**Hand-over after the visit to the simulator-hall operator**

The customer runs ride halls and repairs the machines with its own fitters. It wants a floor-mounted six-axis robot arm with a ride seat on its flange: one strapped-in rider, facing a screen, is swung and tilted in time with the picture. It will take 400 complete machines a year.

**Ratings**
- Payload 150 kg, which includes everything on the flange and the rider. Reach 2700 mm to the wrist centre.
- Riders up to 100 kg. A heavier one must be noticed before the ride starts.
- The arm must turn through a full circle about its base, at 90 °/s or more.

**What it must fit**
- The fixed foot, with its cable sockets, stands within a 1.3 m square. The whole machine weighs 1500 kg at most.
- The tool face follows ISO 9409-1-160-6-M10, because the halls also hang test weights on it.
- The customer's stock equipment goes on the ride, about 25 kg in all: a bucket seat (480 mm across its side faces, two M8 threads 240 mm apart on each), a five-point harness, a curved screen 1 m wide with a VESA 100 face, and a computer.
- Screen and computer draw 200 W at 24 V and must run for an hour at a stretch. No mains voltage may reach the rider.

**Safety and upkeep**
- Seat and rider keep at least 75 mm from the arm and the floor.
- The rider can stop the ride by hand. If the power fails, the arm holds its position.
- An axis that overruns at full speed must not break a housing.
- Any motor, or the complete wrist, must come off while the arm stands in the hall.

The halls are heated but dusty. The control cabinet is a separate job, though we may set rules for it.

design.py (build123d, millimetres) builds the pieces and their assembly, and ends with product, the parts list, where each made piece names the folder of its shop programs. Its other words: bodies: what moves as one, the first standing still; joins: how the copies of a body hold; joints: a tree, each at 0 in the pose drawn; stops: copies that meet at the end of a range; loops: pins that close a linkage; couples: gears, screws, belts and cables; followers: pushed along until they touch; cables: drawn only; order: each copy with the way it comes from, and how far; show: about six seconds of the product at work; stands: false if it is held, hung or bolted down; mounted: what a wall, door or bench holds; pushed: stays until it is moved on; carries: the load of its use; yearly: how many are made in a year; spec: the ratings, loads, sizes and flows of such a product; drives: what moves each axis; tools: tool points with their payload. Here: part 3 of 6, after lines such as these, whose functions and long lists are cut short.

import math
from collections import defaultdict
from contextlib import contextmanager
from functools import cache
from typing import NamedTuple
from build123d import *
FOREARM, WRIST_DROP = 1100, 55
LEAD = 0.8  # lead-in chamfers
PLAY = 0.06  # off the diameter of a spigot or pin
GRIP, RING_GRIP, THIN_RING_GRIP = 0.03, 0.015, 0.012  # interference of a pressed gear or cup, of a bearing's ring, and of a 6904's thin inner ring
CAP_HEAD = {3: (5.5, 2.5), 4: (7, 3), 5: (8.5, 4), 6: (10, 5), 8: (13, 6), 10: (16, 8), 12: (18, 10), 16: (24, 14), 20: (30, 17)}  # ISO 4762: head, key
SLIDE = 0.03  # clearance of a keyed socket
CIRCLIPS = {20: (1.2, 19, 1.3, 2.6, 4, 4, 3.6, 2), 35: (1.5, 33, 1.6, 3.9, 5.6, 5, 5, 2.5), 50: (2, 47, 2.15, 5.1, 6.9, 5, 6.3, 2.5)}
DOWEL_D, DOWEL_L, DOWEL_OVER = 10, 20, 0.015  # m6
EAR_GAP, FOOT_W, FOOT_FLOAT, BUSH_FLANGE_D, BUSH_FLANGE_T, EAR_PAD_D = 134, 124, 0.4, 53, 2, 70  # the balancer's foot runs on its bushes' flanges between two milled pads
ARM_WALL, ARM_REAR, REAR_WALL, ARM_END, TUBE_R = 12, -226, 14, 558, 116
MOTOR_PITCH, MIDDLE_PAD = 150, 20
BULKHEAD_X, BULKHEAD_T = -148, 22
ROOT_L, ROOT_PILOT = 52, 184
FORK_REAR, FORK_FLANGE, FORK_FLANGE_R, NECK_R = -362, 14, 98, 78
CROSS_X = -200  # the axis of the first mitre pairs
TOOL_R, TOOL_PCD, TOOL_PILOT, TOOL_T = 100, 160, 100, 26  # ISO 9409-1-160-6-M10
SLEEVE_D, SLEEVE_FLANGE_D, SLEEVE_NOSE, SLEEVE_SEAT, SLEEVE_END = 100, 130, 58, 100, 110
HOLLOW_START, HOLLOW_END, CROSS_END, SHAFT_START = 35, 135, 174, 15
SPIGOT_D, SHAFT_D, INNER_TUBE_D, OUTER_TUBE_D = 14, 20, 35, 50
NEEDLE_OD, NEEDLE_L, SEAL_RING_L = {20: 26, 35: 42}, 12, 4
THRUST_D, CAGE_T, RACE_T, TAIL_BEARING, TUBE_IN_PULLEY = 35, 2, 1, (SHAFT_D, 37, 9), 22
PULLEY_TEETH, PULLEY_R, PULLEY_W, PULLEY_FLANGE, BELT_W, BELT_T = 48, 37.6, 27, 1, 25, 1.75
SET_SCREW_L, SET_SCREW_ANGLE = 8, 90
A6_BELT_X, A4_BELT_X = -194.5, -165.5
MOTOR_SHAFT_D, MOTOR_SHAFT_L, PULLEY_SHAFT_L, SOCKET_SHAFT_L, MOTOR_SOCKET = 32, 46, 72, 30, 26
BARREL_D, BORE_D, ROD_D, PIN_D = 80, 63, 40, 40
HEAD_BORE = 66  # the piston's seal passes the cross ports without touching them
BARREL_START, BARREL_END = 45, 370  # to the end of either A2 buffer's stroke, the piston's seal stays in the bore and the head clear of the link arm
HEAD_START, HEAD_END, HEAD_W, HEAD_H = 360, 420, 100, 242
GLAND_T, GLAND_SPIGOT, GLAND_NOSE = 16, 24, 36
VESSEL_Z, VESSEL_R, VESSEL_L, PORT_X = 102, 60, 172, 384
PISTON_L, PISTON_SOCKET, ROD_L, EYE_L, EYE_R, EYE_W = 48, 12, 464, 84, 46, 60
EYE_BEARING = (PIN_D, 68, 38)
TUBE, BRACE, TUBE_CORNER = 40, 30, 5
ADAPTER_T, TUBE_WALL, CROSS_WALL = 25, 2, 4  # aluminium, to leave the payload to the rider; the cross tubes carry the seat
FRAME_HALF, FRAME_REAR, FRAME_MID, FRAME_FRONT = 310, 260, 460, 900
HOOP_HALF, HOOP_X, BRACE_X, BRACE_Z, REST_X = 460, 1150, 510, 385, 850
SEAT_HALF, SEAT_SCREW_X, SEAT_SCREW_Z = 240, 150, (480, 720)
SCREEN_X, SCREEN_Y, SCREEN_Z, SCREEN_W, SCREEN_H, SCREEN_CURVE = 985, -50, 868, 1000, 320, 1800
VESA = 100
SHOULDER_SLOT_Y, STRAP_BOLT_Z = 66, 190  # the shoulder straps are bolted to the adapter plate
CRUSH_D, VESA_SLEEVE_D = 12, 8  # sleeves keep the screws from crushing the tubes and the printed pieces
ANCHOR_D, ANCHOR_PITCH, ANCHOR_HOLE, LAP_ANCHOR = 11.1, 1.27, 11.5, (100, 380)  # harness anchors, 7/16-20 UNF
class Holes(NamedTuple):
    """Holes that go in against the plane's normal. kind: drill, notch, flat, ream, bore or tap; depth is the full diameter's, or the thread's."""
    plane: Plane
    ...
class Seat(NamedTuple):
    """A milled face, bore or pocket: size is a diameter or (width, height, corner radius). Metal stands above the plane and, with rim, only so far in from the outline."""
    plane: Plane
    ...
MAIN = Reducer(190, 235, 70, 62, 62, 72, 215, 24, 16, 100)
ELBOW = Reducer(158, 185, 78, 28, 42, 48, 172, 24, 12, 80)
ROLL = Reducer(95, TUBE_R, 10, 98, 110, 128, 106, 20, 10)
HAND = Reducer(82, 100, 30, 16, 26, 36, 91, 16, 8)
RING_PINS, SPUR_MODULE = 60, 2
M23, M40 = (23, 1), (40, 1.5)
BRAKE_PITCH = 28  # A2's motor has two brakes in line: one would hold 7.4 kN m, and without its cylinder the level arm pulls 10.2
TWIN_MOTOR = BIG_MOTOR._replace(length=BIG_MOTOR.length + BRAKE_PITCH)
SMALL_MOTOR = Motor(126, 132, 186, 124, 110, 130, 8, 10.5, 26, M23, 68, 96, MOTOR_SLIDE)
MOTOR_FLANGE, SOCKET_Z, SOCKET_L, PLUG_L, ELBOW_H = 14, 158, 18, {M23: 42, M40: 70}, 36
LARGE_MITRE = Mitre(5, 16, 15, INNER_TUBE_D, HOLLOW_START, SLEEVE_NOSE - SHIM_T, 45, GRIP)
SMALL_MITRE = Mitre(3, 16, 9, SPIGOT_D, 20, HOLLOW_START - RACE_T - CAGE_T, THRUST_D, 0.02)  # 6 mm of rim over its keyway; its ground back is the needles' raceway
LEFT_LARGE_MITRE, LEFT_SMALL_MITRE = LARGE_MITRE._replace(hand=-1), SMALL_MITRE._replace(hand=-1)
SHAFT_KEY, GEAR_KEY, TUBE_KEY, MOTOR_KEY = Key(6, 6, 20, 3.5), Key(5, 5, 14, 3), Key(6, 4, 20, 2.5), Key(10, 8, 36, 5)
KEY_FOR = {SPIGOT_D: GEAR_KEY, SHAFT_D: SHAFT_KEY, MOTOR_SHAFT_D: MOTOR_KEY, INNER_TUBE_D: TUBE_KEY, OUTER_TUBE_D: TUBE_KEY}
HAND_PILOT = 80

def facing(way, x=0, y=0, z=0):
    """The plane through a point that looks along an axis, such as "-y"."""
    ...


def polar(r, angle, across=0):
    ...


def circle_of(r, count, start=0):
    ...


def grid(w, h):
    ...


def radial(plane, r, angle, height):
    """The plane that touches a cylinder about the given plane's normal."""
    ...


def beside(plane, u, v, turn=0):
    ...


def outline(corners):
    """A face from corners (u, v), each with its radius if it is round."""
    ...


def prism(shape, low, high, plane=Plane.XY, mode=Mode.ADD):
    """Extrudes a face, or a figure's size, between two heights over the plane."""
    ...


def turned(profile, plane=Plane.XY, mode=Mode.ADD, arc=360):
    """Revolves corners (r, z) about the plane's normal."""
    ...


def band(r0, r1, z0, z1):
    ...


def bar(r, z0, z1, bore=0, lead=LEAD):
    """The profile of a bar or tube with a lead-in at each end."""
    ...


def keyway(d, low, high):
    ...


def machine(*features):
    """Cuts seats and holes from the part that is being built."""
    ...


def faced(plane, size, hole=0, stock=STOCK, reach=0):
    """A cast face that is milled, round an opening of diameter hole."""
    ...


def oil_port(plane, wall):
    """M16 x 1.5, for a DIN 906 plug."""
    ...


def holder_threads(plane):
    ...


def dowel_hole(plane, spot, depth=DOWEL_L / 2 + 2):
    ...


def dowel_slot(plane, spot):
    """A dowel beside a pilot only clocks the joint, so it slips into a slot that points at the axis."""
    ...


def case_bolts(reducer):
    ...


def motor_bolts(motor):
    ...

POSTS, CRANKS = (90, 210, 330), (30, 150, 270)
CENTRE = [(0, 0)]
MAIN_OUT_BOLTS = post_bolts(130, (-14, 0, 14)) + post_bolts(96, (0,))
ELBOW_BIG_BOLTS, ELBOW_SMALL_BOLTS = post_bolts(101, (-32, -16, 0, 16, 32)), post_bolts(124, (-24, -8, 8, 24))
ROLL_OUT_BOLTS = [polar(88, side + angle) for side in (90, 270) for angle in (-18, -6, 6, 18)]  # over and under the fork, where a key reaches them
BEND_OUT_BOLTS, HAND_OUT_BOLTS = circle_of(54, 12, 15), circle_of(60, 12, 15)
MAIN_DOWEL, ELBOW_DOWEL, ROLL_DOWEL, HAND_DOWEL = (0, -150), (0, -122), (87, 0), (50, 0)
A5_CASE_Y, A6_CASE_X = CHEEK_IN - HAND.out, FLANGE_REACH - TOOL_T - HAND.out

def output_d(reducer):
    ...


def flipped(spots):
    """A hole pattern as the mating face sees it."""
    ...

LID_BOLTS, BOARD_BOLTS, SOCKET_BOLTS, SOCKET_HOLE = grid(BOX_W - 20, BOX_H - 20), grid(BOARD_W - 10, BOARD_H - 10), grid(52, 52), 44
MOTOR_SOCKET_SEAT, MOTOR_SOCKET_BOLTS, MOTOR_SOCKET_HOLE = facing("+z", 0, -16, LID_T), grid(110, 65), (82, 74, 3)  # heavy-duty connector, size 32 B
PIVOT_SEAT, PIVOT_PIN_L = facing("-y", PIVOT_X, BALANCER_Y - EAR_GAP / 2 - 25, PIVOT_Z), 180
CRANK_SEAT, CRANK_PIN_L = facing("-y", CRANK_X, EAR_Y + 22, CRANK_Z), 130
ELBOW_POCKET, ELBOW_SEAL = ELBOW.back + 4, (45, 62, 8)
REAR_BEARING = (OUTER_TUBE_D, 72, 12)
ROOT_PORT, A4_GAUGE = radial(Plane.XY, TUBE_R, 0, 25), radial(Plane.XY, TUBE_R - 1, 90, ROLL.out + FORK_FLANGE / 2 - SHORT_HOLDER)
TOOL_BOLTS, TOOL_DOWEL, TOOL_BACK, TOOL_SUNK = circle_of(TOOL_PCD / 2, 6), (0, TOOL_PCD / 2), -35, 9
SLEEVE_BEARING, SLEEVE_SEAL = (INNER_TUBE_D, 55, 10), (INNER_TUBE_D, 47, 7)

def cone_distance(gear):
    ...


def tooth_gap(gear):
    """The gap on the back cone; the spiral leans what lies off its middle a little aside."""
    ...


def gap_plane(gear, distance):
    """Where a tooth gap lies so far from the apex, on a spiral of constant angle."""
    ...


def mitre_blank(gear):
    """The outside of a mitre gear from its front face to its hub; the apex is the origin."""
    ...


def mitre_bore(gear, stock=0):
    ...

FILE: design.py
def mitre_gear(gear):
    with BuildPart() as wheel:
        turned(mitre_blank(gear) + mitre_bore(gear))
        heel = cone_distance(gear)
        distances = [heel + 1 - (gear.face + 2) * k / 3 for k in range(4)]
        gap = loft([gap_plane(gear, s) * tooth_gap(gear).scale(s / heel, about=(0, 0, 0)) for s in distances], mode=Mode.PRIVATE)
        with PolarLocations(0, gear.teeth):
            add(gap, mode=Mode.SUBTRACT)
        keyway(gear.bore, gear.front - 8, gear.back)
    return wheel.part


def make_large_mitre_gear():
    return mitre_gear(LARGE_MITRE)


def make_small_mitre_gear():
    return mitre_gear(SMALL_MITRE)


def make_left_large_mitre_gear():
    return mitre_gear(LEFT_LARGE_MITRE)


def make_left_small_mitre_gear():
    return mitre_gear(LEFT_SMALL_MITRE)


class Shaft(NamedTuple):
    """A length of hardened shafting, measured from the apex of its gear: its front key, where its circlips begin, its needle-bearing seats, and its thinner lengths (d, from, to)."""
    d: float
    start: float
    end: float
    front_key: tuple
    clips: tuple
    seat: float = 0
    steps: tuple = ()

    @property
    def keys(self):
        return self.front_key, (KEY_FOR[self.d], self.end - KEY_INSET)

    @property
    def seats(self):
        tail = SEAL_RING_L + (NEEDLE_L if self.d == OUTER_TUBE_D else 1)
        return [(self.start, self.start + NEEDLE_L), (self.end - tail, self.end)] if self.seat else []

    @property
    def grooves(self):
        thick, _, slot = CIRCLIPS[self.d][:3]
        return [(z + (thick - slot) / 2, z + (thick + slot) / 2) for z in self.clips]


APEX_X, KEY_INSET, SHAFT_LEAD = FOREARM + CROSS_X, 12, 0.4
LARGE_KEY, SMALL_KEY = (TUBE_KEY, (LARGE_MITRE.front + LARGE_MITRE.back) / 2), (GEAR_KEY, SMALL_MITRE.back - 1 - GEAR_KEY.length / 2)
GEAR_SPIGOT = (SPIGOT_D, SHAFT_START, SMALL_MITRE.back)
SEAL_TRACK = (INNER_TUBE_D - 0.1, SLEEVE_NOSE + SLEEVE_BEARING[2] + 1, SLEEVE_SEAT - 0.5)  # the rear bearing passes over it freely, from the gear's end
INNER_BELT, OUTER_BELT = HOLLOW_END - TUBE_IN_PULLEY + PULLEY_W / 2, CROSS_END - PULLEY_W / 2
A4_CASE_X, INPUT_SOCKET = ARM_END + ROOT_L, 30
# Each shaft is held both ways at one place, and ends short of its socket's floor, so that the warm housings can grow
A4_TUBE_START, BEND_START, REAR_SEAT = APEX_X - A4_CASE_X + ROLL.back - INPUT_SOCKET + 1, HAND.back - A5_CASE_Y - INPUT_SOCKET + 1, APEX_X - BULKHEAD_X
A4_TUBE = Shaft(OUTER_TUBE_D, A4_TUBE_START, APEX_X - A4_BELT_X + PULLEY_W / 2, (TUBE_KEY, A4_TUBE_START + KEY_INSET),
                (REAR_SEAT - REAR_BEARING[2] - CIRCLIPS[OUTER_TUBE_D][0], REAR_SEAT), NEEDLE_OD[INNER_TUBE_D])
A6_TUBE = Shaft(INNER_TUBE_D, HOLLOW_START, APEX_X - A6_BELT_X - PULLEY_W / 2 + TUBE_IN_PULLEY, LARGE_KEY, (), NEEDLE_OD[SHAFT_D], (SEAL_TRACK,))
A5_SHAFT_END = APEX_X - ARM_REAR + MIDDLE_PAD - SOCKET_SHAFT_L + MOTOR_SOCKET - 2
A5_TAIL = (SHAFT_D - PLAY, A6_TUBE.end - 0.5, A5_SHAFT_END)  # its bearing slides on by hand, inside the arm
A5_SHAFT = Shaft(SHAFT_D, SHAFT_START, A5_SHAFT_END, SMALL_KEY, (A6_TUBE.end + TAIL_BEARING[2],), steps=(GEAR_SPIGOT, A5_TAIL))
STEADY_BUSH = (SHAFT_D, 25, 20)  # halfway along the A5 shaft, which would whirl at full speed without it
HOLLOW_SHAFT = Shaft(INNER_TUBE_D, HOLLOW_START, HOLLOW_END, LARGE_KEY, (SLEEVE_END,), NEEDLE_OD[SHAFT_D], (SEAL_TRACK,))
CROSS_SHAFT = Shaft(SHAFT_D, SHAFT_START, CROSS_END, SMALL_KEY, (HOLLOW_END + TAIL_BEARING[2],), steps=(GEAR_SPIGOT,))
BEND_SHAFT = Shaft(SHAFT_D, BEND_START, CROSS_END, (SHAFT_KEY, BEND_START + KEY_INSET), (SMALL_MITRE.back - RACE_T - CIRCLIPS[SHAFT_D][0], *CROSS_SHAFT.clips))


def keyseats(shaft):
    return [Seat(radial(Plane.XY, (SPIGOT_D if size is GEAR_KEY else shaft.d) / 2, 0, z), size.plan, size.sunk) for size, z in shaft.keys]


def shaft_profile(shaft):
    """The outside from end to end, with a lead-in at each."""
    r = shaft.d / 2
    corners = [(r, shaft.start), *[corner for d, low, high in shaft.steps for corner in ((r, low), (d / 2, low), (d / 2, high), (r, high))], (r, shaft.end)]
    (first, _), *middle, (last, _) = [corner for corner in corners if corners.count(corner) == 1]
    return [(first - SHAFT_LEAD, shaft.start), (first, shaft.start + SHAFT_LEAD), *middle, (last, shaft.end - SHAFT_LEAD), (last - SHAFT_LEAD, shaft.end)]


def keyed_shaft(shaft):
    with BuildPart() as part:
        bore = (shaft.seat - 1) / 2 if shaft.seat else 0
        turned([(bore, shaft.start), *shaft_profile(shaft), (bore, shaft.end)])
        for ends in shaft.seats:
            prism(shaft.seat, *ends, mode=Mode.SUBTRACT)
        for ends in shaft.grooves:
            turned(band(CIRCLIPS[shaft.d][1] / 2, shaft.d, *ends), mode=Mode.SUBTRACT)
        machine(*keyseats(shaft))
    return part.part


def make_a4_drive_tube():
    return keyed_shaft(A4_TUBE)


def make_a5_drive_shaft():
    return keyed_shaft(A5_SHAFT)


def make_a6_drive_tube():
    return keyed_shaft(A6_TUBE)


def make_hollow_shaft():
    return keyed_shaft(HOLLOW_SHAFT)


def make_cross_shaft():
    return keyed_shaft(CROSS_SHAFT)


def make_bend_shaft():
    return keyed_shaft(BEND_SHAFT)


# ================================================================ counterbalance
FOOT_HALF, BUSH_D, BUSH_L = 48, 44, 40
FOOT_END = BARREL_START + 10
FOOT_OUTLINE = [(-FOOT_HALF, -FOOT_HALF, 44), (FOOT_END, -FOOT_HALF), (FOOT_END, FOOT_HALF), (-FOOT_HALF, FOOT_HALF, 44)]
FOOT_CUTS = [Holes(facing("+y", y=FOOT_W / 2), CENTRE, BUSH_D, FOOT_W + 1, "bore"), Seat(facing("+x", FOOT_END), BARREL_D + 0.2, FOOT_END - BARREL_START),
             Holes(facing("+x", BARREL_START), CENTRE, 5, 12), Holes(facing("-z", BARREL_START - 10, 0, -FOOT_HALF), CENTRE, 5, FOOT_HALF)]  # the last two vent the barrel


def make_balancer_foot():
    with BuildPart() as foot:
        prism(outline(FOOT_OUTLINE), -FOOT_W / 2, FOOT_W / 2, Plane.XZ)
        machine(*FOOT_CUTS)
    return foot.part


def make_pivot_bush():
    r, end = BUSH_D / 2 + GRIP, BUSH_FLANGE_T - BUSH_L
    return plain([(PIN_D / 2, end), (r - LEAD, end), (r, end + LEAD), (r, 0), (BUSH_FLANGE_D / 2, 0), (BUSH_FLANGE_D / 2, BUSH_FLANGE_T), (PIN_D / 2, BUSH_FLANGE_T)])


BARREL_MOUTH = [(HEAD_BORE / 2, BARREL_END), (BORE_D / 2, BARREL_END - 5)]


def make_balancer_barrel():  # its bore is finished through the head, after both welds
    with BuildPart() as barrel:
        turned([(BORE_D / 2, BARREL_START), (BARREL_D / 2, BARREL_START), (BARREL_D / 2, BARREL_END), *BARREL_MOUTH])
    return barrel.part


GLAND_SEAT, GLAND_BOLTS, GLAND_R = facing("+x", HEAD_END), circle_of(41, 8, 22.5), 50
VESSEL_SEATS = [facing("-x", HEAD_START, 0, z) for z in (VESSEL_Z, -VESSEL_Z)]
GAUGE_SEAT, SWITCH_SEAT, CHARGE_SEAT = (facing(way, PORT_X, side * HEAD_W / 2, z) for way, side, z in (("-y", -1, 70), ("+y", 1, 70), ("-y", -1, -70)))
HEAD_ENDS = [facing("+z", PORT_X, 0, HEAD_H / 2), facing("-z", PORT_X, 0, -HEAD_H / 2)]
HEAD_OUTLINE = [(sy * y, sz * z, 10) for sy, sz in ((1, 1), (-1, 1), (-1, -1), (1, -1)) for y, z in [(HEAD_W / 2, 90), (24, HEAD_H / 2)][::sy * sz]]
HEAD_CUTS = [Seat(GLAND_SEAT, HEAD_BORE, HEAD_END - BARREL_END + 1, lead=1), Holes(GLAND_SEAT, GLAND_BOLTS, 8, 16, "tap"),
             Seat(facing("-x", HEAD_START), BARREL_D + 0.2, BARREL_END - HEAD_START),
             *[Holes(seat, CENTRE, 18, 14, "tap", 1.5, PORT_X - HEAD_START + 2) for seat in VESSEL_SEATS],
             *[hole for end in HEAD_ENDS for hole in (Holes(end, CENTRE, 10, HEAD_H / 2 - 26), Holes(end, CENTRE, 16, 10, "tap", 1.5, 14))],
             Holes(CHARGE_SEAT, CENTRE, 16, 14, "tap", 1.5, HEAD_W / 2 + 8),
             *[Holes(seat, CENTRE, 12, 14, "tap", 1.5, HEAD_W / 2 + 8) for seat in (GAUGE_SEAT, SWITCH_SEAT)]]


def make_balancer_head():
    with BuildPart() as head:
        prism(outline(HEAD_OUTLINE), HEAD_START, HEAD_END, facing("+x"))
        machine(*HEAD_CUTS)
    return head.part


PLUG_R, ROD_R, CORD, GROOVE_W, GROOVE_DEPTH = (HEAD_BORE - 2 * PLAY) / 2, (ROD_D - PLAY) / 2, 3.5, 5, 2.9
GLAND_NECK_R = 27
GLAND_OUTSIDE = [(PLUG_R - 1, -GLAND_SPIGOT), (PLUG_R, 1 - GLAND_SPIGOT), (PLUG_R, 0), (GLAND_R, 0), (GLAND_R, GLAND_T), (GLAND_NECK_R, GLAND_T), (GLAND_NECK_R, GLAND_NOSE)]
GLAND_INSIDE = [(ROD_D / 2 + 2, GLAND_NOSE), (ROD_D / 2 + 2, GLAND_NOSE - 3), (ROD_D / 2, GLAND_NOSE - 3), (ROD_D / 2, LEAD - GLAND_SPIGOT), (ROD_D / 2 + LEAD, -GLAND_SPIGOT)]
# The rod seal and the wiper are each snapped into a closed groove: its radius and its two ends
ROD_SEAL_GROOVE, WIPER_GROOVE = (25, 5 - GLAND_SPIGOT, 13 - GLAND_SPIGOT), (24, GLAND_NOSE - 6, GLAND_NOSE - 2)
GLAND_GROOVE = -8
GLAND_CUTS = [Holes(Plane.XY.offset(GLAND_T), GLAND_BOLTS, 9, GLAND_T + 1)]


def make_balancer_gland():
    with BuildPart() as gland:
        turned(GLAND_OUTSIDE + GLAND_INSIDE)
        turned(band(HEAD_BORE / 2 - GROOVE_DEPTH, HEAD_BORE, GLAND_GROOVE, GLAND_GROOVE + GROOVE_W), mode=Mode.SUBTRACT)
        for groove in (ROD_SEAL_GROOVE, WIPER_GROOVE):
            turned(band(0, *groove), mode=Mode.SUBTRACT)
        machine(*GLAND_CUTS)
    return gland.part


PISTON_R, PISTON_RING_W = BORE_D / 2 - 0.2, 6.3
SEAL_GROOVE_R, GUIDE_GROOVE_R = 47.5 / 2, BORE_D / 2 - 1.5  # ISO 7425-1 piston seal, between two guide rings
PISTON_FLOOR = PISTON_L - PISTON_SOCKET
PISTON_GROOVES = [(r, (PISTON_FLOOR - PISTON_RING_W) / 2 + z) for r, z in ((SEAL_GROOVE_R, 0), (GUIDE_GROOVE_R, -11), (GUIDE_GROOVE_R, 11))]
PISTON_OUTSIDE = bar(PISTON_R, 0, PISTON_L, 12, 1)[:-1]
PISTON_INSIDE = [(ROD_D / 2 + LEAD, PISTON_L), (ROD_D / 2, PISTON_L - LEAD), (ROD_D / 2, PISTON_FLOOR), (12, PISTON_FLOOR)]
ROD_CORD, ROD_RING_GROOVE = 3, (ROD_D / 2 + 2.4, PISTON_FLOOR + 4, PISTON_FLOOR + 8)
PISTON_JIG = [Holes(facing("-z"), circle_of(18, 4), 6, 8)]  # for a pin spanner


def make_balancer_piston():  # tapped M24 and tightened to 100 kN, twice the oil's pull; an O-ring in its socket seals it to the rod
    with BuildPart() as piston:
        turned(PISTON_OUTSIDE + PISTON_INSIDE)
        for r, z in PISTON_GROOVES:
            turned(band(r, BORE_D, z, z + PISTON_RING_W), mode=Mode.SUBTRACT)
        turned(band(0, *ROD_RING_GROOVE), mode=Mode.SUBTRACT)
        machine(*PISTON_JIG)
    return piston.part


STUD_L, RELIEF_L, RELIEF_R = 32, 6, 10

def m24_stud(shoulder, way):
    """From the axis at the tip of a threaded end back to its shoulder."""
    return [(r, shoulder + way * z) for r, z in ((0, STUD_L), (RELIEF_R, STUD_L), (12, STUD_L - 2), (12, RELIEF_L), (RELIEF_R, RELIEF_L), (RELIEF_R, 0))]


ROD_PROFILE = m24_stud(0, -1) + bar(ROD_R, 0, ROD_L, lead=1.5)[1:-1] + m24_stud(ROD_L, 1)[::-1]
FLATS, FLATS_L, FLATS_START = 36, 14, ROD_L - 17  # for a spanner; they never reach the wiper
ROD_FLATS = [faced(radial(Plane.XY, FLATS / 2, angle, FLATS_START + FLATS_L / 2), (FLATS_L, ROD_D, 6), stock=(ROD_D - FLATS) / 2) for angle in (0, 180)]


def make_balancer_rod():
    with BuildPart() as rod:
        turned(ROD_PROFILE)
        machine(*ROD_FLATS)
    return rod.part


EYE_OUTLINE = [(-EYE_L, -22), (-20, -EYE_R, 40), (EYE_R, -EYE_R, EYE_R - 1), (EYE_R, EYE_R, EYE_R - 1), (-20, EYE_R, 40), (-EYE_L, 22)]
EYE_SIDE = facing("+y", y=EYE_W / 2)
EYE_CUTS = [Seat(EYE_SIDE, EYE_BEARING[1] - 5, EYE_W + 2), Seat(EYE_SIDE, EYE_BEARING[1], (EYE_W + EYE_BEARING[2]) / 2, rim=3, lead=LEAD),
            Holes(facing("-x", -EYE_L), CENTRE, 24, STUD_L + 5, "tap", drilled=STUD_L + 10)]


def make_balancer_eye():
    with BuildPart() as eye:
        prism(outline(EYE_OUTLINE), -EYE_W / 2, EYE_W / 2, Plane.XZ)
        machine(*EYE_CUTS)
    return eye.part


PIN_HEAD_R, PIN_HEAD = 24, 8
PIN_JIG = [Holes(Plane.XY.offset(PIN_HEAD), circle_of(14, 2), 6, 7)]  # for a pin spanner
PIN_R = {PIVOT_PIN_L: (PIN_D - PLAY) / 2, CRANK_PIN_L: (PIN_D - PLAY / 3) / 2}  # ground for the bushes, and to g6 for the eye's bearing


def pin_profile(length, stock=0):
    r = PIN_R[length] + stock
    return m24_stud(-length, -1) + [(PIN_R[length] - 1, -length), (r, 1 + stock - length), (r, 0), (PIN_HEAD_R, 0), (PIN_HEAD_R, PIN_HEAD - 1), (PIN_HEAD_R - 1, PIN_HEAD), (0, PIN_HEAD)]


def balancer_pin(length):
    with BuildPart() as pin:
        turned(pin_profile(length))
        machine(*PIN_JIG)
    return pin.part


def make_pivot_pin():
    return balancer_pin(PIVOT_PIN_L)


def make_eye_pin():
    return balancer_pin(CRANK_PIN_L)


# ================================================================ ride frame
class Strut(NamedTuple):
    """A square tube along x between two saw cuts; a cut is the slopes of its plane across y and z."""
    side: float
    length: float
    start: tuple = (0, 0)
    end: tuple = (0, 0)
    place: Location = Location()
    wall: float = TUBE_WALL


def strut(side, a, b, cut_a, cut_b):
    """The tube from a to b that ends on the planes with these normals."""
    along = (Vector(b) - Vector(a)).normalized()
    plane = Plane(a, x_dir=along, z_dir=along.cross(Vector(0, 0, 1).cross(along)))
    slopes = [tuple(-Vector(cut).dot(across) / Vector(cut).dot(along) for across in (plane.y_dir, plane.z_dir)) for cut in (cut_a, cut_b)]
    return Strut(side, (Vector(b) - Vector(a)).length, *slopes, plane.location)


FRAME_TOP, HOOP_UNDER = ADAPTER_T + TUBE, HOOP_X - TUBE / 2
BRACE_Y = FRAME_HALF + (HOOP_HALF - FRAME_HALF) * (BRACE_X - FRAME_TOP) / (HOOP_UNDER - FRAME_TOP)
POST = strut(TUBE, (FRAME_TOP, FRAME_HALF, FRAME_FRONT), (HOOP_UNDER, HOOP_HALF, FRAME_FRONT), (1, 0, 0), (1, 0, 0))
LEFT_BRACE, RIGHT_BRACE = (strut(BRACE, (FRAME_TOP, side * FRAME_HALF, BRACE_Z), (BRACE_X, side * BRACE_Y, FRAME_FRONT - TUBE / 2), (1, 0, 0), (0, 0, 1)) for side in (1, -1))
CROSS_TUBE, SIDE_TUBE, TOP_TUBE = Strut(TUBE, 2 * FRAME_HALF - TUBE, wall=CROSS_WALL), Strut(TUBE, FRAME_FRONT - FRAME_REAR + TUBE), Strut(TUBE, 2 * HOOP_HALF + TUBE + 10)
COMPUTER_Z, COMPUTER_BOLTS, BRACKET_BOLTS = (FRAME_FRONT + FRAME_REAR) / 2, [(-60, 0), (60, 0)], [(-40, 0), (40, 0)]
SIDE_JIG = [Holes(facing("+z", SIDE_TUBE.length / 2, 0, TUBE / 2), COMPUTER_BOLTS, CRUSH_D, TUBE + 2, "ream")]
TOP_JIG = [Holes(facing("+z", TOP_TUBE.length / 2 + SCREEN_Y, 0, TUBE / 2), BRACKET_BOLTS, CRUSH_D, TUBE + 2, "ream")]
POST_LEAN = math.degrees(math.atan2(HOOP_HALF - FRAME_HALF, HOOP_UNDER - FRAME_TOP))
REST_AT, REST_HALF = (REST_X - FRAME_TOP) / math.cos(math.radians(POST_LEAN)), TUBE / 2 + 7
POST_JIG = [Holes(facing("+z", REST_AT, 0, TUBE / 2), CENTRE, CRUSH_D, TUBE + 2, "ream")]


def square_tube(tube, holes=()):
    with BuildPart() as part:
        with BuildSketch(Plane.YZ.offset(-50)):
            RectangleRounded(tube.side, tube.side, TUBE_CORNER)
            RectangleRounded(tube.side - 2 * tube.wall, tube.side - 2 * tube.wall, TUBE_CORNER - tube.wall, mode=Mode.SUBTRACT)
        extrude(amount=tube.length + 100)
        for x, (across, up), keep in ((0, tube.start, Keep.TOP), (tube.length, tube.end, Keep.BOTTOM)):
            split(bisect_by=Plane((x, 0, 0), z_dir=(1, -across, -up)), keep=keep)
        machine(*holes)
    return part.part


def make_cross_tube():
    return square_tube(CROSS_TUBE)


def make_side_tube():
    return square_tube(SIDE_TUBE, SIDE_JIG)


def make_top_tube():
    return square_tube(TOP_TUBE, TOP_JIG)


def make_frame_post():
    return square_tube(POST, POST_JIG)


def make_left_brace():
    return square_tube(LEFT_BRACE)


def make_right_brace():
    return square_tube(RIGHT_BRACE)


ADAPTER_OUTLINE = [(-85, -102, 90), (85, -102, 90), (150, FRAME_REAR - 20, 20), (150, FRAME_MID + 14, 10), (-150, FRAME_MID + 14, 10), (-150, FRAME_REAR - 20, 20)]
ADAPTER_WINDOW, ADAPTER_STOCK = (200, 130, 20), 3
ADAPTER_TOP = Plane.XY.offset(ADAPTER_T)
STRAP_BOLTS = [(side * SHOULDER_SLOT_Y, STRAP_BOLT_Z) for side in (1, -1)]
BATTERY_SEAT, BATTERY_BOLTS = beside(ADAPTER_TOP, 0, (FRAME_REAR + FRAME_MID) / 2), grid(230, 80)
ADAPTER_CUTS = [Seat(plane, size, ADAPTER_T + 0.5, rim=ADAPTER_STOCK) for plane, size in ((ADAPTER_TOP, TOOL_PILOT - 4), (BATTERY_SEAT, ADAPTER_WINDOW))]
ADAPTER_JIG = [Holes(ADAPTER_TOP, TOOL_BOLTS, 11, ADAPTER_T + 1), dowel_hole(ADAPTER_TOP, TOOL_DOWEL, ADAPTER_T + 2),
               Holes(ADAPTER_TOP, STRAP_BOLTS, ANCHOR_HOLE, ADAPTER_T + 1), Holes(BATTERY_SEAT, BATTERY_BOLTS, 6, 12, "tap")]


def make_adapter_plate():
    with BuildPart() as plate:
        prism(outline(ADAPTER_OUTLINE), 0, ADAPTER_T)
        machine(*ADAPTER_CUTS, *ADAPTER_JIG)
    return plate.part


RING_R = (TOOL_PILOT - PLAY) / 2
RING_OUTSIDE = [(RING_R - LEAD, -8), (RING_R, LEAD - 8), (RING_R, 0), (RING_R - 2, 0), (RING_R - 2, 10 - LEAD), (RING_R - 2 - LEAD, 10)]
RING_INSIDE = [(38, 10), (38, -8)]


def make_centring_ring():
    with BuildPart() as ring:
        turned(RING_OUTSIDE + RING_INSIDE)
    return ring.part


MOUNT_T = 8
MOUNT_OUTLINE = [(FRAME_TOP, FRAME_REAR - 14), (FRAME_TOP + 30, FRAME_REAR - 14, 10), (SEAT_SCREW_X + 22, SEAT_SCREW_Z[0] - 30, 20), (SEAT_SCREW_X + 22, SEAT_SCREW_Z[1] + 30, 20),
                 (FRAME_TOP + 20, FRAME_FRONT + 14, 10), (FRAME_TOP, FRAME_FRONT + 14)]
MOUNT_BOLTS = [(SEAT_SCREW_X, z) for z in SEAT_SCREW_Z]
MOUNT_HOLES = Holes(Plane.XY.offset(MOUNT_T), MOUNT_BOLTS, 9, MOUNT_T)
BUTTON_AT, BUTTON_BOLTS = (135, sum(SEAT_SCREW_Z) / 2), [(0, -24), (0, 24)]  # the rider's stop button, under one hand


def make_seat_mount():
    with BuildPart() as mount:
        prism(outline(MOUNT_OUTLINE), 0, MOUNT_T)
        machine(MOUNT_HOLES, Holes(Plane.XY.offset(MOUNT_T), [LAP_ANCHOR], ANCHOR_HOLE, MOUNT_T),
                Holes(facing("+z", *BUTTON_AT, MOUNT_T), BUTTON_BOLTS, 6.6, MOUNT_T))
    return mount.part


def make_seat_gusset():  # it takes the rider's side load from the mount into the middle cross tube
    with BuildPart() as gusset:
        prism(outline([(0, 0), (100, 0), (100, 8), (8, 40), (0, 40)]), 0, MOUNT_T)
    return gusset.part


BRACKET_RISE, BRACKET_T, BRACKET_REACH, BRACKET_FLOOR = FRAME_FRONT + TUBE / 2 - SCREEN_Z, 14, HOOP_X - SCREEN_X, 10


def make_monitor_bracket():  # VESA 100
    with BuildPart() as bracket:
        top = BRACKET_RISE + BRACKET_T
        prism(outline([(-62, 0), (62, 0), (BRACKET_REACH - TUBE / 2 - 1, 24), (BRACKET_REACH - TUBE / 2 - 1, BRACKET_RISE), (BRACKET_REACH + TUBE / 2, BRACKET_RISE),
                       (BRACKET_REACH + TUBE / 2, top, 5), (40, top, 60), (-62, 22, 10)]), -68, 68, Plane.XZ)
        prism(outline([(-70, BRACKET_FLOOR), (62, BRACKET_FLOOR, 20), (BRACKET_REACH - 34, 32, 8), (BRACKET_REACH - 34, top), (-70, top)]), -58, 58, Plane.XZ, Mode.SUBTRACT)
        machine(Holes(Plane.XY.offset(BRACKET_FLOOR), grid(VESA, VESA), VESA_SLEEVE_D + 0.4, BRACKET_FLOOR), Holes(beside(Plane.XY.offset(top), BRACKET_REACH, 0, 90), BRACKET_BOLTS, CRUSH_D + 0.4, BRACKET_T))
    return bracket.part


def make_monitor_rest():  # the monitor's lower edge lies on its peg
    with BuildPart() as rest:
        prism((2 * REST_HALF, 2 * REST_HALF, 5), -54, 26, facing("+x"))
        prism(outline(band(-40, TUBE / 2 + 0.2, -TUBE / 2, TUBE / 2)), -54, 26, facing("+x"), Mode.SUBTRACT)
        peg = (SCREEN_X - SCREEN_H / 2 - 12.2 - REST_X) / math.cos(math.radians(POST_LEAN))
        turned(bar(12, -150, 3 - REST_HALF, lead=2), beside(Plane.XY, peg, 0))
        prism(CRUSH_D + 0.4, -REST_HALF, REST_HALF, mode=Mode.SUBTRACT)
    return rest.part


# ================================================================ bought: cycloidal reducers, drawn from their back face
def levels(reducer):
    """Heights of the end plate, the pins' two ends, and the carrier's shoulder."""
    return [z - reducer.back for z in (16, 42, 81, 103)]


def pin_ring(reducer):
    """Radius of the pins' circle and of a pin, and the cranks' throw."""
    return reducer.pilot - 18, reducer.crank_r / 20, reducer.crank_r / 50


def main_bearing(reducer):
    return 2 * reducer.pilot - 72, 2 * reducer.pilot - 24, 22


def carrier_post(reducer, grow=0):
    inner, outer = 0.5 * reducer.crank_r - grow, reducer.pilot - 42 + grow
    wide = 0.33 * outer + grow
    return outline([(inner, -10 - grow, 6), (0.94 * outer, -wide, 12), (1.02 * outer, 0, 60), (0.94 * outer, wide, 12), (inner, 10 + grow, 6)])


def crank_spots(reducer):
    return [polar(reducer.crank_r, angle) for angle in CRANKS]


def case_profile(reducer):
    collar = [(reducer.pilot, reducer.thick), (reducer.pilot, reducer.collar)] if reducer.collar > reducer.thick else []
    r = reducer.pilot - PLAY / 2
    return [(r - 1, -reducer.back), (r, 1 - reducer.back), (r, 0), (reducer.flange - 1, 0), (reducer.flange, 1), (reducer.flange, reducer.thick - 1), (reducer.flange - 1, reducer.thick), *collar]


MAIN_CASE_HOLES = Holes(facing("-z"), case_bolts(MAIN), 16, 38, "tap")


def through_holes(reducer):
    return Holes(Plane.XY.offset(reducer.thick), case_bolts(reducer), reducer.bolt_d + 1, reducer.thick, "flat")


def reducer_case(reducer, holes):
    with BuildPart() as case:
        _, low, high, _ = levels(reducer)
        ring, pin, _ = pin_ring(reducer)
        seat = reducer.pilot - 12
        turned(case_profile(reducer) + [(seat, reducer.collar), (seat, high), (ring, high), (ring, low), (seat, low), (seat, -reducer.back)])
        with BuildSketch(Plane.XY.offset(low + 1)):
            with PolarLocations(ring, RING_PINS):
                Circle(pin)
        extrude(amount=high - low - 2)
        machine(holes)
    return case.part


ELBOW_OUT = Plane.XY.offset(ELBOW.out)
MAIN_CARRIER_HOLES = [Holes(Plane.XY.offset(MAIN.out), MAIN_OUT_BOLTS, 21, MAIN.out + MAIN.back), dowel_slot(Plane.XY.offset(MAIN.out), MAIN_DOWEL),
                      oil_port(Plane.XY.offset(MAIN.out), 62), Holes(facing("+x", output_d(MAIN) / 2, 0, levels(MAIN)[3] + 2.5), CENTRE, 5, output_d(MAIN) / 2)]  # the drain, from behind the seal
ELBOW_CARRIER_HOLES = [Holes(ELBOW_OUT, ELBOW_BIG_BOLTS, 16, 29, "tap", drilled=31), Holes(ELBOW_OUT, ELBOW_SMALL_BOLTS, 10, 18, "tap", drilled=19), dowel_slot(ELBOW_OUT, ELBOW_DOWEL)]


def reducer_carrier(reducer, holes):
    with BuildPart() as carrier:
        plate, low, high, shoulder = levels(reducer)
        r, out = reducer.pilot - 36, (output_d(reducer) - PLAY) / 2
        turned(band(0.3 * reducer.crank_r, r, plate, low))
        turned([(0, high), (r, high), (r, shoulder), (out, shoulder), (out, reducer.out - 1), (out - 1, reducer.out), (0, reducer.out)])
        for angle in POSTS:
            prism(carrier_post(reducer), low, high, beside(Plane.XY, 0, 0, angle))
        machine(Holes(facing("-z", z=plate), flipped(crank_spots(reducer)), 0.56 * reducer.crank_r + PLAY, high + 20.1 - plate, "flat"), *holes)
    return carrier.part


def spur_wheel(teeth, turn):
    """A spur gear's outline, with a tooth at the angle turn."""
    r, quarter = teeth * SPUR_MODULE / 2, math.pi * SPUR_MODULE / 4 - 0.15
    flank = [(r - 1.25 * SPUR_MODULE, quarter + 0.35), (r, quarter), (r + SPUR_MODULE, quarter - 0.9)]
    return outline([polar(radius, turn + 360 * k / teeth, side * half) for k in range(teeth) for side in (-1, 1) for radius, half in flank[::-side]])


def reducer_crank(reducer):
    """A crankshaft in its two taper roller bearings, with two eccentrics half a turn apart."""
    with BuildPart() as crank:
        plate, low, high, _ = levels(reducer)
        r, throw = 0.28 * reducer.crank_r, pin_ring(reducer)[2]
        turned([(0, -reducer.back), (12, -reducer.back), (12, plate + 4), (r - 5, plate + 4), (r, plate + 8), (r, low), (14, low), (14, high), (r, high), (r, high + 16), (r - 5, high + 20), (0, high + 20)])
        for side, z in ((1, low + 1), (-1, low + 20)):
            prism(0.68 * reducer.crank_r, z, z + 18, beside(Plane.XY, side * throw, 0))
    return crank.part


def reducer_spur(reducer):
    with BuildPart() as spur:
        prism(spur_wheel(round(1.5 * reducer.crank_r / SPUR_MODULE), 0), -reducer.back, 14 - reducer.back)
        prism(24, -reducer.back, 0, mode=Mode.SUBTRACT)
    return spur.part


def reducer_disc(reducer, side):
    """A cycloidal disc about its own centre; side 1 lies next to the end plate."""
    ring, pin, throw = pin_ring(reducer)
    points, count = [], 8 * (RING_PINS - 1)
    for k in range(count):
        turn, swing = Vector(*polar(1, 360 * k / count)), Vector(*polar(side * throw, 360 * RING_PINS * k / count))
        points.append(turn * ring - swing - (turn * ring - swing * RING_PINS).normalized() * (pin + 0.3))
    with BuildPart() as disc:
        with BuildSketch(Plane.XY.offset(levels(reducer)[1] + (1 if side > 0 else 20))):
            add(Face(Wire([Edge.make_three_point_arc(*(points[(k + i) % count] for i in (-1, 0, 1))) for k in range(0, count, 2)])))
            Circle(0.3 * reducer.crank_r, mode=Mode.SUBTRACT)
            with Locations(*crank_spots(reducer)):
                Circle(0.34 * reducer.crank_r + PLAY, mode=Mode.SUBTRACT)
            add([Rot(0, 0, angle) * carrier_post(reducer, throw + 2) for angle in POSTS], mode=Mode.SUBTRACT)
        extrude(amount=18)
    return disc.part


def reducer_pinion(reducer, motor_seat):
    with BuildPart() as pinion:
        prism(spur_wheel(round(0.5 * reducer.crank_r / SPUR_MODULE), 0), -reducer.back, 14 - reducer.back)
        prism(ELBOW_SEAL[0], 8 - motor_seat, -reducer.back - 1)
        prism(0.5 * reducer.crank_r - 3 * SPUR_MODULE, -reducer.back - 1, -reducer.back)
        prism(MOTOR_SHAFT_D - GRIP, -motor_seat, MOTOR_SHAFT_L - motor_seat, mode=Mode.SUBTRACT)
        keyway(MOTOR_SHAFT_D, -motor_seat, MOTOR_SHAFT_L - motor_seat)
    return pinion.part


def wrist_levels(reducer):
    """Heights of the two output bearings in a wrist reducer."""
    return 5 - reducer.back, reducer.collar - 22


def wrist_bearing(reducer):
    return 2 * reducer.pilot - 40, 2 * reducer.pilot - 16, 12


def wrist_seal(reducer):
    return lip_seal(2 * reducer.pilot - 30, 2 * reducer.pilot - 16, 8)


def wrist_case(reducer):  # the wrist reducers' discs and pins are drawn in one with their case and output
    with BuildPart() as case:
        low, high = wrist_levels(reducer)
        seat = reducer.pilot - 8
        turned(case_profile(reducer) + [(seat, reducer.collar), (seat, high), (seat - 4, high), (seat - 4, low + 12), (seat, low + 12), (seat, low - 2),
                                        (INPUT_R + 0.3, low - 2), (INPUT_R + 0.3, -reducer.back)])
        if reducer is ROLL:
            turned([(TUBE_R + 1, 71), (TUBE_R - 1, 73), (TUBE_R + 1, 75)], mode=Mode.SUBTRACT)
            machine(Seat(A4_GAUGE, (60, 40, 2), above=1), holder_threads(A4_GAUGE))
        machine(through_holes(reducer))
    return case.part


ROLL_OUT, HAND_OUT = Plane.XY.offset(ROLL.out), Plane.XY.offset(HAND.out)
ROLL_OUT_HOLES = [Holes(ROLL_OUT, ROLL_OUT_BOLTS, 10, 17, "tap", drilled=17.5), dowel_slot(ROLL_OUT, ROLL_DOWEL)]
BEND_OUT_HOLES = [Holes(HAND_OUT, BEND_OUT_BOLTS, 8, 15, "tap", drilled=17), dowel_hole(HAND_OUT, HAND_DOWEL, DOWEL_L / 2)]
HAND_OUT_HOLES = [Holes(HAND_OUT, HAND_OUT_BOLTS, 8, 15, "tap", drilled=17), dowel_slot(HAND_OUT, HAND_DOWEL)]
INPUT_R = 32


def wrist_output(reducer, rim, face, holes):
    with BuildPart() as output:
        r, shoulder, bore = reducer.pilot - 20, wrist_levels(reducer)[1] + 12, INPUT_R + PLAY / 2
        turned([(bore, 4 - reducer.back), (r, 4 - reducer.back), (r, shoulder), (r + 5, shoulder), (r + 5, reducer.collar + 1), (rim, reducer.collar + 1), (rim, reducer.out), *face,
                (face[-1][0], shoulder + 0.1), (bore, shoulder + 0.1), (bore, 10.1), (bore + 4, 10.1), (bore + 4, -0.1), (bore, -0.1)])
        machine(*holes)
    return output.part


def make_a4_reducer_output():
    pilot = (SLEEVE_FLANGE_D + 2 - PLAY) / 2
    return wrist_output(ROLL, FORK_FLANGE_R - 1, [(pilot, ROLL.out), (pilot, ROLL.out + 4), (pilot - 1, ROLL.out + 5), (22, ROLL.out + 5)], ROLL_OUT_HOLES)


def hand_output(holes):
    return wrist_output(HAND, 73, [(HAND_PILOT / 2, HAND.out), (HAND_PILOT / 2, HAND.out - 5), (0, HAND.out - 5)], holes)


def wrist_input(reducer, bore, start, through=0):
    with BuildPart() as shaft:
        top = wrist_levels(reducer)[1] + 12
        r = (bore + SLIDE) / 2
        turned([(r, start + LEAD), (r + LEAD, start), (INPUT_R, start), (INPUT_R, 0), (INPUT_R + 4, 0), (INPUT_R + 4, 10), (INPUT_R, 10), (INPUT_R, top), (through / 2, top),
                (through / 2, start + INPUT_SOCKET), (r, start + INPUT_SOCKET)])
        keyway(bore, start, start + INPUT_SOCKET)
    return shaft.part


# ================================================================ bought: servo motors, flange on z = 0, shaft down
MOTOR_BEARING = (35, 62, 14)
# The coils' ends lie round the bearings' hubs, so the stack is 92 long, and rated torque asks under 16 kPa of the air gap
AIR_GAP, COIL_END, MOTOR_HUB_R, ROTOR_RIM, ROTOR_WEB = 0.8, 10, 36, 12, 16


def motor_levels(motor):
    """Heights of the stack's ends, the rear bearing, the brake and the resolver."""
    return 22, motor.body - 18, motor.body - 14, motor.body + 2, motor.length - 24


def motor_section(side, motor):
    notch = motor.pcd / math.sqrt(8) - motor.bolt_d - 1 - motor.slide
    corner = [(side / 2, notch, 4), (notch, notch, 8), (notch, side / 2, 4)] if side / 2 > notch + 13 else [(side / 2, side / 2, 28)]
    return outline([(*polar(u, turn, v), r) for turn in (0, 90, 180, 270) for u, v, r in corner])


def motor_sockets(motor):
    """The power socket and the resolver's: seat and thread."""
    return [(facing("+x", motor.cap / 2, side * round(0.15 * motor.cap), SOCKET_Z), size) for side, size in ((1, motor.plug), (-1, M23))]


def motor_case(motor):
    with BuildPart() as case:
        low, high, bearing, brake, _ = motor_levels(motor)
        prism((motor.side, motor.side, 14), 0, MOTOR_FLANGE)
        prism(motor_section(motor.side - 3, motor), MOTOR_FLANGE, motor.body)
        for z0, z1 in ((MOTOR_FLANGE, 36), (38, 73), (75, motor.body - 22), (motor.body - 20, motor.body - 2)):
            prism(motor_section(motor.side, motor), z0, z1)
        prism(motor_section(motor.cap, motor), motor.body, motor.length - 3)
        prism(motor_section(motor.cap - 3, motor), motor.length - 3, motor.length)
        turned(bar(22, motor.length - 2, motor.length + 8, lead=2))
        head = [turned(band(4.25, 5.5, -5, 0), mode=Mode.PRIVATE), prism(outline(circle_of(2.3, 6)), -3, 0, mode=Mode.PRIVATE)]  # the end cap's screws
        add([Pos(*spot, motor.length) * cut for spot in grid(0.5 * motor.cap, 0.8 * motor.cap) for cut in head], mode=Mode.SUBTRACT)
        slot = prism((14, 5, 1), -3, 0, mode=Mode.PRIVATE)  # the slots of its catches
        add([radial(Plane.XY, motor.cap / 2, angle, motor.length - 12) * Pos(0, side * 0.22 * motor.cap) * slot for angle in (90, 180, 270) for side in (1, -1)], mode=Mode.SUBTRACT)
        turned(bar((motor.pilot - PLAY) / 2, -4, 2))
        bore, seat, lip = motor.stator / 2, MOTOR_BEARING[1] / 2, MOTOR_BEARING[0] / 2 + 0.1
        turned([(0, -4), (lip, -4), (lip, 2), (26, 2), (26, 4), (seat, 4), (seat, low - 2), (bore, low - 2), (bore, high + 2), (seat, high + 2), (seat, brake - 2), (46, brake - 2),
                (46, motor.length - 5), (0, motor.length - 5)], mode=Mode.SUBTRACT)
        turned(band(MOTOR_HUB_R, bore, low - COIL_END - 3, high + COIL_END + 3), mode=Mode.SUBTRACT)
        for socket, (d, _) in motor_sockets(motor):
            prism((d + 5, d + 5, 3), 0, 4, socket)
            prism(d, 4, SOCKET_L, socket)
        hole = motor.bolt_d + 1
        size = (hole + 2 * motor.slide, hole, hole / 2) if motor.slide else hole
        add([prism(size, 0, MOTOR_FLANGE, beside(Plane.XY, *spot, 90), Mode.PRIVATE) for spot in motor_bolts(motor)], mode=Mode.SUBTRACT)
    return case.part


def motor_rotor(motor, length, key=None):  # a shaft without a key has a keyed socket; the key is drawn in one with the shaft
    with BuildPart() as rotor:
        low, high, bearing, brake, resolver = motor_levels(motor)
        r, shaft, magnets = MOTOR_BEARING[0] / 2, MOTOR_SHAFT_D / 2, motor.rotor / 2
        turned([(0, -length), (shaft - LEAD, -length), (shaft, LEAD - length), (shaft, -6), (r, -6), (r, 18), (r + 3, 18), (r + 3, low), (magnets, low), (magnets, high),
                (r + 3, high), (r + 3, bearing), (r, bearing), (r, brake + 18), (38, brake + 18), (38, brake + 22), (8, brake + 22), (8, resolver + 2), (15, resolver + 2), (15, resolver + 14), (0, resolver + 14)])
        if motor is TWIN_MOTOR:  # the second brake's disc
            second = brake + BRAKE_PITCH
            turned([(0, brake + 20), (r, brake + 20), (r, second + 18), (38, second + 18), (38, second + 22), (0, second + 22)])
        if motor is not SMALL_MOTOR:  # its magnets sit on a drum
            for ends in ((low, (low + high - ROTOR_WEB) / 2), ((low + high + ROTOR_WEB) / 2, high)):
                turned(band(r + 3, magnets - ROTOR_RIM, *ends), mode=Mode.SUBTRACT)
        if key:
            prism(key.plan, -key.sunk, key.h - key.sunk, radial(Plane.XY, shaft, 0, 2 + key.length / 2 - length))
        else:
            prism(SHAFT_D + SLIDE, -length, MOTOR_SOCKET - length, mode=Mode.SUBTRACT)
            keyway(SHAFT_D, -length, MOTOR_SOCKET - length)
    return rotor.part


def motor_stator(motor):
    with BuildPart() as stator:
        low, high = motor_levels(motor)[:2]
        r0, r1 = motor.rotor / 2 + AIR_GAP, motor.stator / 2
        turned(band(r0, r1, low, high))
        turned([(*corner, 3) for corner in band(r0 + 3, r1 - 3, low - COIL_END, high + COIL_END)])
    return stator.part


def motor_brake(motor):
    with BuildPart() as brake:
        z = motor_levels(motor)[3]
        turned([(20, z), (46, z), (46, z + 26), (20, z + 26), (20, z + 22.2), (40, z + 22.2), (40, z + 17.8), (20, z + 17.8)])
    return brake.part


def motor_resolver(motor):
    with BuildPart() as resolver:
        z = motor_levels(motor)[4]
        turned([(15.4, z), (27, z), (27, z + 12), (46, z + 12), (46, z + 16), (15.4, z + 16)])
    return resolver.part


def round_plug(size, angled=False):
    """A keyed plug whose ring screws onto its socket."""
    r, length = size[0] / 2, PLUG_L[size]
    with BuildPart() as plug:
        tail = [(r + 1, ELBOW_H + 12, 5), (0, ELBOW_H + 12)] if angled else [(r + 1, length - 10), (0.7 * r, length - 8), (0.7 * r, length), (0, length)]
        turned([(r, 0), (r + 3, 0), (r + 3, 16), (r + 1, 17), *tail, (0, 12), (r, 12)])
        if angled:
            turned(bar(10, 0, length, lead=2), facing("-y", z=ELBOW_H))
    return plug.part


BASE_SOCKET_L = 22


def base_socket():
    with BuildPart() as socket:
        prism((66, 66, 6), 0, 8)
        prism(40, -24, BASE_SOCKET_L)
        prism(32, 8, BASE_SOCKET_L, mode=Mode.SUBTRACT)
        prism((5, 3, 1), 8, BASE_SOCKET_L, beside(Plane.XY, 16, 0))
        with BuildSketch(Plane.XY.offset(8)):
            with HexLocations(3, 4, 4):
                Circle(1)
        extrude(amount=9)
        machine(SOCKET_THREADS)
    return socket.part


SOCKET_THREADS = Holes(facing("-z"), SOCKET_BOLTS, 4, 8, "tap")
MOTOR_SOCKET_THREADS, MOTOR_SOCKET_BACK = Holes(facing("-z"), MOTOR_SOCKET_BOLTS, 5, 10, "tap"), 24
MODULES = [[(0, 2, 6)]] * 5 + [[(-3, 3, 4), (4, 4, 1.6)]] * 3  # rows of pins (place, count, diameter): 2 x 70 A, or 3 x 40 A and 4 x 10 A


def make_power_socket():
    with BuildPart() as socket:
        prism((124, 90, 6), 0, 10)
        prism((94, 80, 6), 10, 32)
        prism((76, 70, 3), -MOTOR_SOCKET_BACK, 0)
        prism((84, 72, 3), 10, 32, mode=Mode.SUBTRACT)
        for side in (1, -1):
            prism(8, -46, 46, facing("+y", 30 * side, 0, 20))  # the hood's levers latch on these
        with BuildSketch(Plane.XY.offset(10)):
            for k, rows in enumerate(MODULES):
                for x, count, d in rows:
                    with Locations((14.7 * (k % 4 - 1.5) + x, 35 * (k // 4 - 0.5))):
                        with GridLocations(0, 30 / count, 1, count):
                            Circle(d / 2)
        extrude(amount=12)
        machine(MOTOR_SOCKET_THREADS)
    return socket.part


# ================================================================ bought: standard parts
def hexagon(flats):
    return outline(circle_of(flats / math.sqrt(3), 6))


def cap_screw(d, length):  # ISO 4762
    with BuildPart() as screw:
        head, key = CAP_HEAD[d]
        turned([(0, -length), (d / 2 - 0.6, -length), (d / 2, 0.6 - length), (d / 2, 0), (head / 2, 0), (head / 2, 0.9 * d), (head / 2 - 0.09 * d, d), (0, d)])
        prism(hexagon(key), 0.45 * d, d, mode=Mode.SUBTRACT)
    return screw.part


def make_foot_bolt():  # ISO 4017 M24 x 80
    with BuildPart() as bolt:
        turned(bar(12, -80, 1, lead=0.6))
        prism(hexagon(36), 0, 15)
    return bolt.part


def make_lock_nut():  # ISO 7040 M8
    with BuildPart() as nut:
        prism(hexagon(13), 0, 6.8)
        turned([(0, 6), (6.1, 6), (6.1, 8.3), (5.2, 9.2), (0, 9.2)])
        prism(8, 0, 10, mode=Mode.SUBTRACT)
    return nut.part


def anchor_bolt(length):  # 7/16-20 UNF
    with BuildPart() as bolt:
        turned(bar(ANCHOR_D / 2, -length, 1, lead=0.6))
        prism(hexagon(15.9), 0, 7)
    return bolt.part


def make_anchor_nut():
    with BuildPart() as nut:
        prism(hexagon(15.9), 0, 8.5)
        turned([(0, 8), (7.7, 8), (7.7, 10.5), (6.7, 11.5), (0, 11.5)])
        prism(ANCHOR_D, 0, 12, mode=Mode.SUBTRACT)
    return nut.part


def plain(profile):
    """A dowel, bush, washer or ring."""
    with BuildPart() as part:
        turned(profile)
    return part.part


def make_pull_dowel():  # ISO 8735, drawn out by its M6 thread
    with BuildPart() as pin:
        turned(bar((DOWEL_D + DOWEL_OVER) / 2, 0, 36, lead=0.6))
        machine(Holes(Plane.XY.offset(36), CENTRE, 6, 10, "tap"))
    return pin.part


def parallel_key(size):
    with BuildPart() as key:
        prism(size.plan, 0, size.h)
        chamfer(key.edges().filter_by(Plane.XY), 0.3)
    return key.part


def circlip(d):  # DIN 471
    thick, groove, _, back, lug, wide, gap, hole = CIRCLIPS[d]
    inner, across = groove / 2, (gap + wide) / 2
    with BuildPart() as ring:
        with BuildSketch() as flat:
            with Locations((0, 0.2 * back)):
                Circle(inner + 0.8 * back)
            with Locations((-across, -0.6 * inner), (across, -0.6 * inner)):
                Rectangle(wide, inner + lug, align=(Align.CENTER, Align.MAX))
            Circle(inner + lug, mode=Mode.INTERSECT)
            Circle(inner, mode=Mode.SUBTRACT)
            Rectangle(gap, inner + 2 * lug, align=(Align.CENTER, Align.MAX), mode=Mode.SUBTRACT)
            fillet(flat.vertices(), 0.15 * back)
            down = math.sqrt((inner + lug - hole) ** 2 - across ** 2)
            with Locations((-across, -down), (across, -down)):
                Circle(hole / 2, mode=Mode.SUBTRACT)
        extrude(amount=thick)
    return ring.part


def inner_ring(bore, outside, width, grip=RING_GRIP):
    # its balls are drawn in one with it as a ring
    with BuildPart() as ring:
        section, mid = (outside - bore) / 2, (outside + bore) / 4
        turned(band((bore - grip) / 2, bore / 2 + 0.32 * section, 0, width))
        with Locations((0, 0, width / 2)):
            Torus(mid, 0.28 * section)
    return ring.part


def outer_ring(bore, outside, width):
    with BuildPart() as ring:
        section, mid = (outside - bore) / 2, (outside + bore) / 4
        rim = (outside + RING_GRIP) / 2
        lip, floor, half = outside / 2 - 0.3 * section, mid + 0.28 * section + 0.04, 0.2 * section + 0.04
        turned([(lip, 0), (rim, 0), (rim, width), (lip, width), (lip, width / 2 + half), (floor, width / 2 + half), (floor, width / 2 - half), (lip, width / 2 - half)])
    return ring.part


def needle_bearing(bore):  # cup and needles as one ring
    return plain(bar((NEEDLE_OD[bore] + GRIP) / 2, 0, NEEDLE_L, bore / 2 + 0.02, 0.6))


def make_thrust_needle_cage():  # cage and needles as one ring, less the shaft's end float
    with BuildPart() as cage:
        turned(band(SHAFT_D / 2 + 0.05, THRUST_D / 2, 0.3, CAGE_T - 0.3))
        turned(band(SHAFT_D / 2 + 1.5, THRUST_D / 2 - 1, 0, CAGE_T - 0.05))
    return cage.part


def lip_seal(bore, outside, width):  # DIN 3760
    r0, r1, lip = bore / 2, outside / 2 + 0.12, bore / 2 - min(0.06 * (outside - bore), 0.9)
    return plain([(r0 + 1, 0), (r1, 0), (r1, width), (r1 - 1.5, width), (r1 - 1.5, 2), (r0 + 2.2, 2), (r0 + 2, width - 1), (lip, width - 1), (lip, width - 3)])


def seal_ring(bore):  # it has the section of the needle cup beside it
    r0, r1 = bore / 2, NEEDLE_OD[bore] / 2 + 0.12
    return plain([(r0 + 1, 0), (r1, 0), (r1, SEAL_RING_L), (r0 + 1, SEAL_RING_L), (r0 - 0.35, 2), (r0 - 0.35, 1)])


def make_rod_seal():  # a U-cup, from its heel
    r0, r1 = ROD_D / 2, ROD_SEAL_GROOVE[0]
    return plain([(r0 + 0.1, 0), (r1 - 0.1, 0), (r1 - 0.1, 3), (r1 + 0.4, 6), (r1 - 0.5, 7), (r1 - 1.5, 7), ((r0 + r1) / 2, 4), (r0 + 1.5, 7), (r0 + 0.5, 7), (r0 - 0.5, 6), (r0 + 0.1, 3)])


def make_rod_wiper():
    r0, r1 = ROD_D / 2, WIPER_GROOVE[0] + 0.12
    return plain([(r0 + 0.6, 0.1), (r1, 0.1), (r1, 3.9), (r0 + 1.9, 3.9), (r0 + 1.9, 5), (r0 + 0.6, 7), (r0 - 0.4, 7), (r0 + 0.6, 3.9)])


def make_piston_o_ring():  # 90 Shore, squeezed by 19%
    with BuildPart() as ring:
        Torus((ROD_R + ROD_RING_GROOVE[0]) / 2, ROD_CORD / 2)
    return ring.part


def eye_raceway(gap):
    """The line between the eye bearing's rings, round its two rows of rollers."""
    bore, outside, width = EYE_BEARING
    land, race = bore / 2 + 8 + 10 * gap, outside / 2 - 3.5 + gap
    half = [(land, 0), (land, 5 - gap), (race, 5 - gap), (race, width / 2 - 2 + gap), (land, width / 2 - 2 + gap)]
    return half + [(r, width - z) for r, z in half[::-1]]


def make_eye_bearing_inner_ring():  # its rollers are drawn in one with it as two rings
    bore, _, width = EYE_BEARING
    return plain([(bore / 2, 0), *eye_raceway(0), (bore / 2, width)])


def make_eye_bearing_outer_ring():
    _, outside, width = EYE_BEARING
    return plain([((outside + GRIP) / 2, 0), ((outside + GRIP) / 2, width), *eye_raceway(0.04)[::-1]])


def make_o_ring():  # 90 Shore, squeezed by 17%
    with BuildPart() as ring:
        Torus(HEAD_BORE / 2 - GROOVE_DEPTH / 2, CORD / 2)
    return ring.part

def pulley_thread(bore):
    return Holes(radial(Plane.XY, PULLEY_R, SET_SCREW_ANGLE, 0), CENTRE, 5, PULLEY_R - bore / 2 + 1, "tap", drilled=PULLEY_R - bore / 2 + 2)


COLLAR_R, COLLAR_W = 28, 16
COLLAR_THREAD = Holes(radial(Plane.XY, COLLAR_R, SET_SCREW_ANGLE, COLLAR_W / 2), CENTRE, 5, 12, "tap")
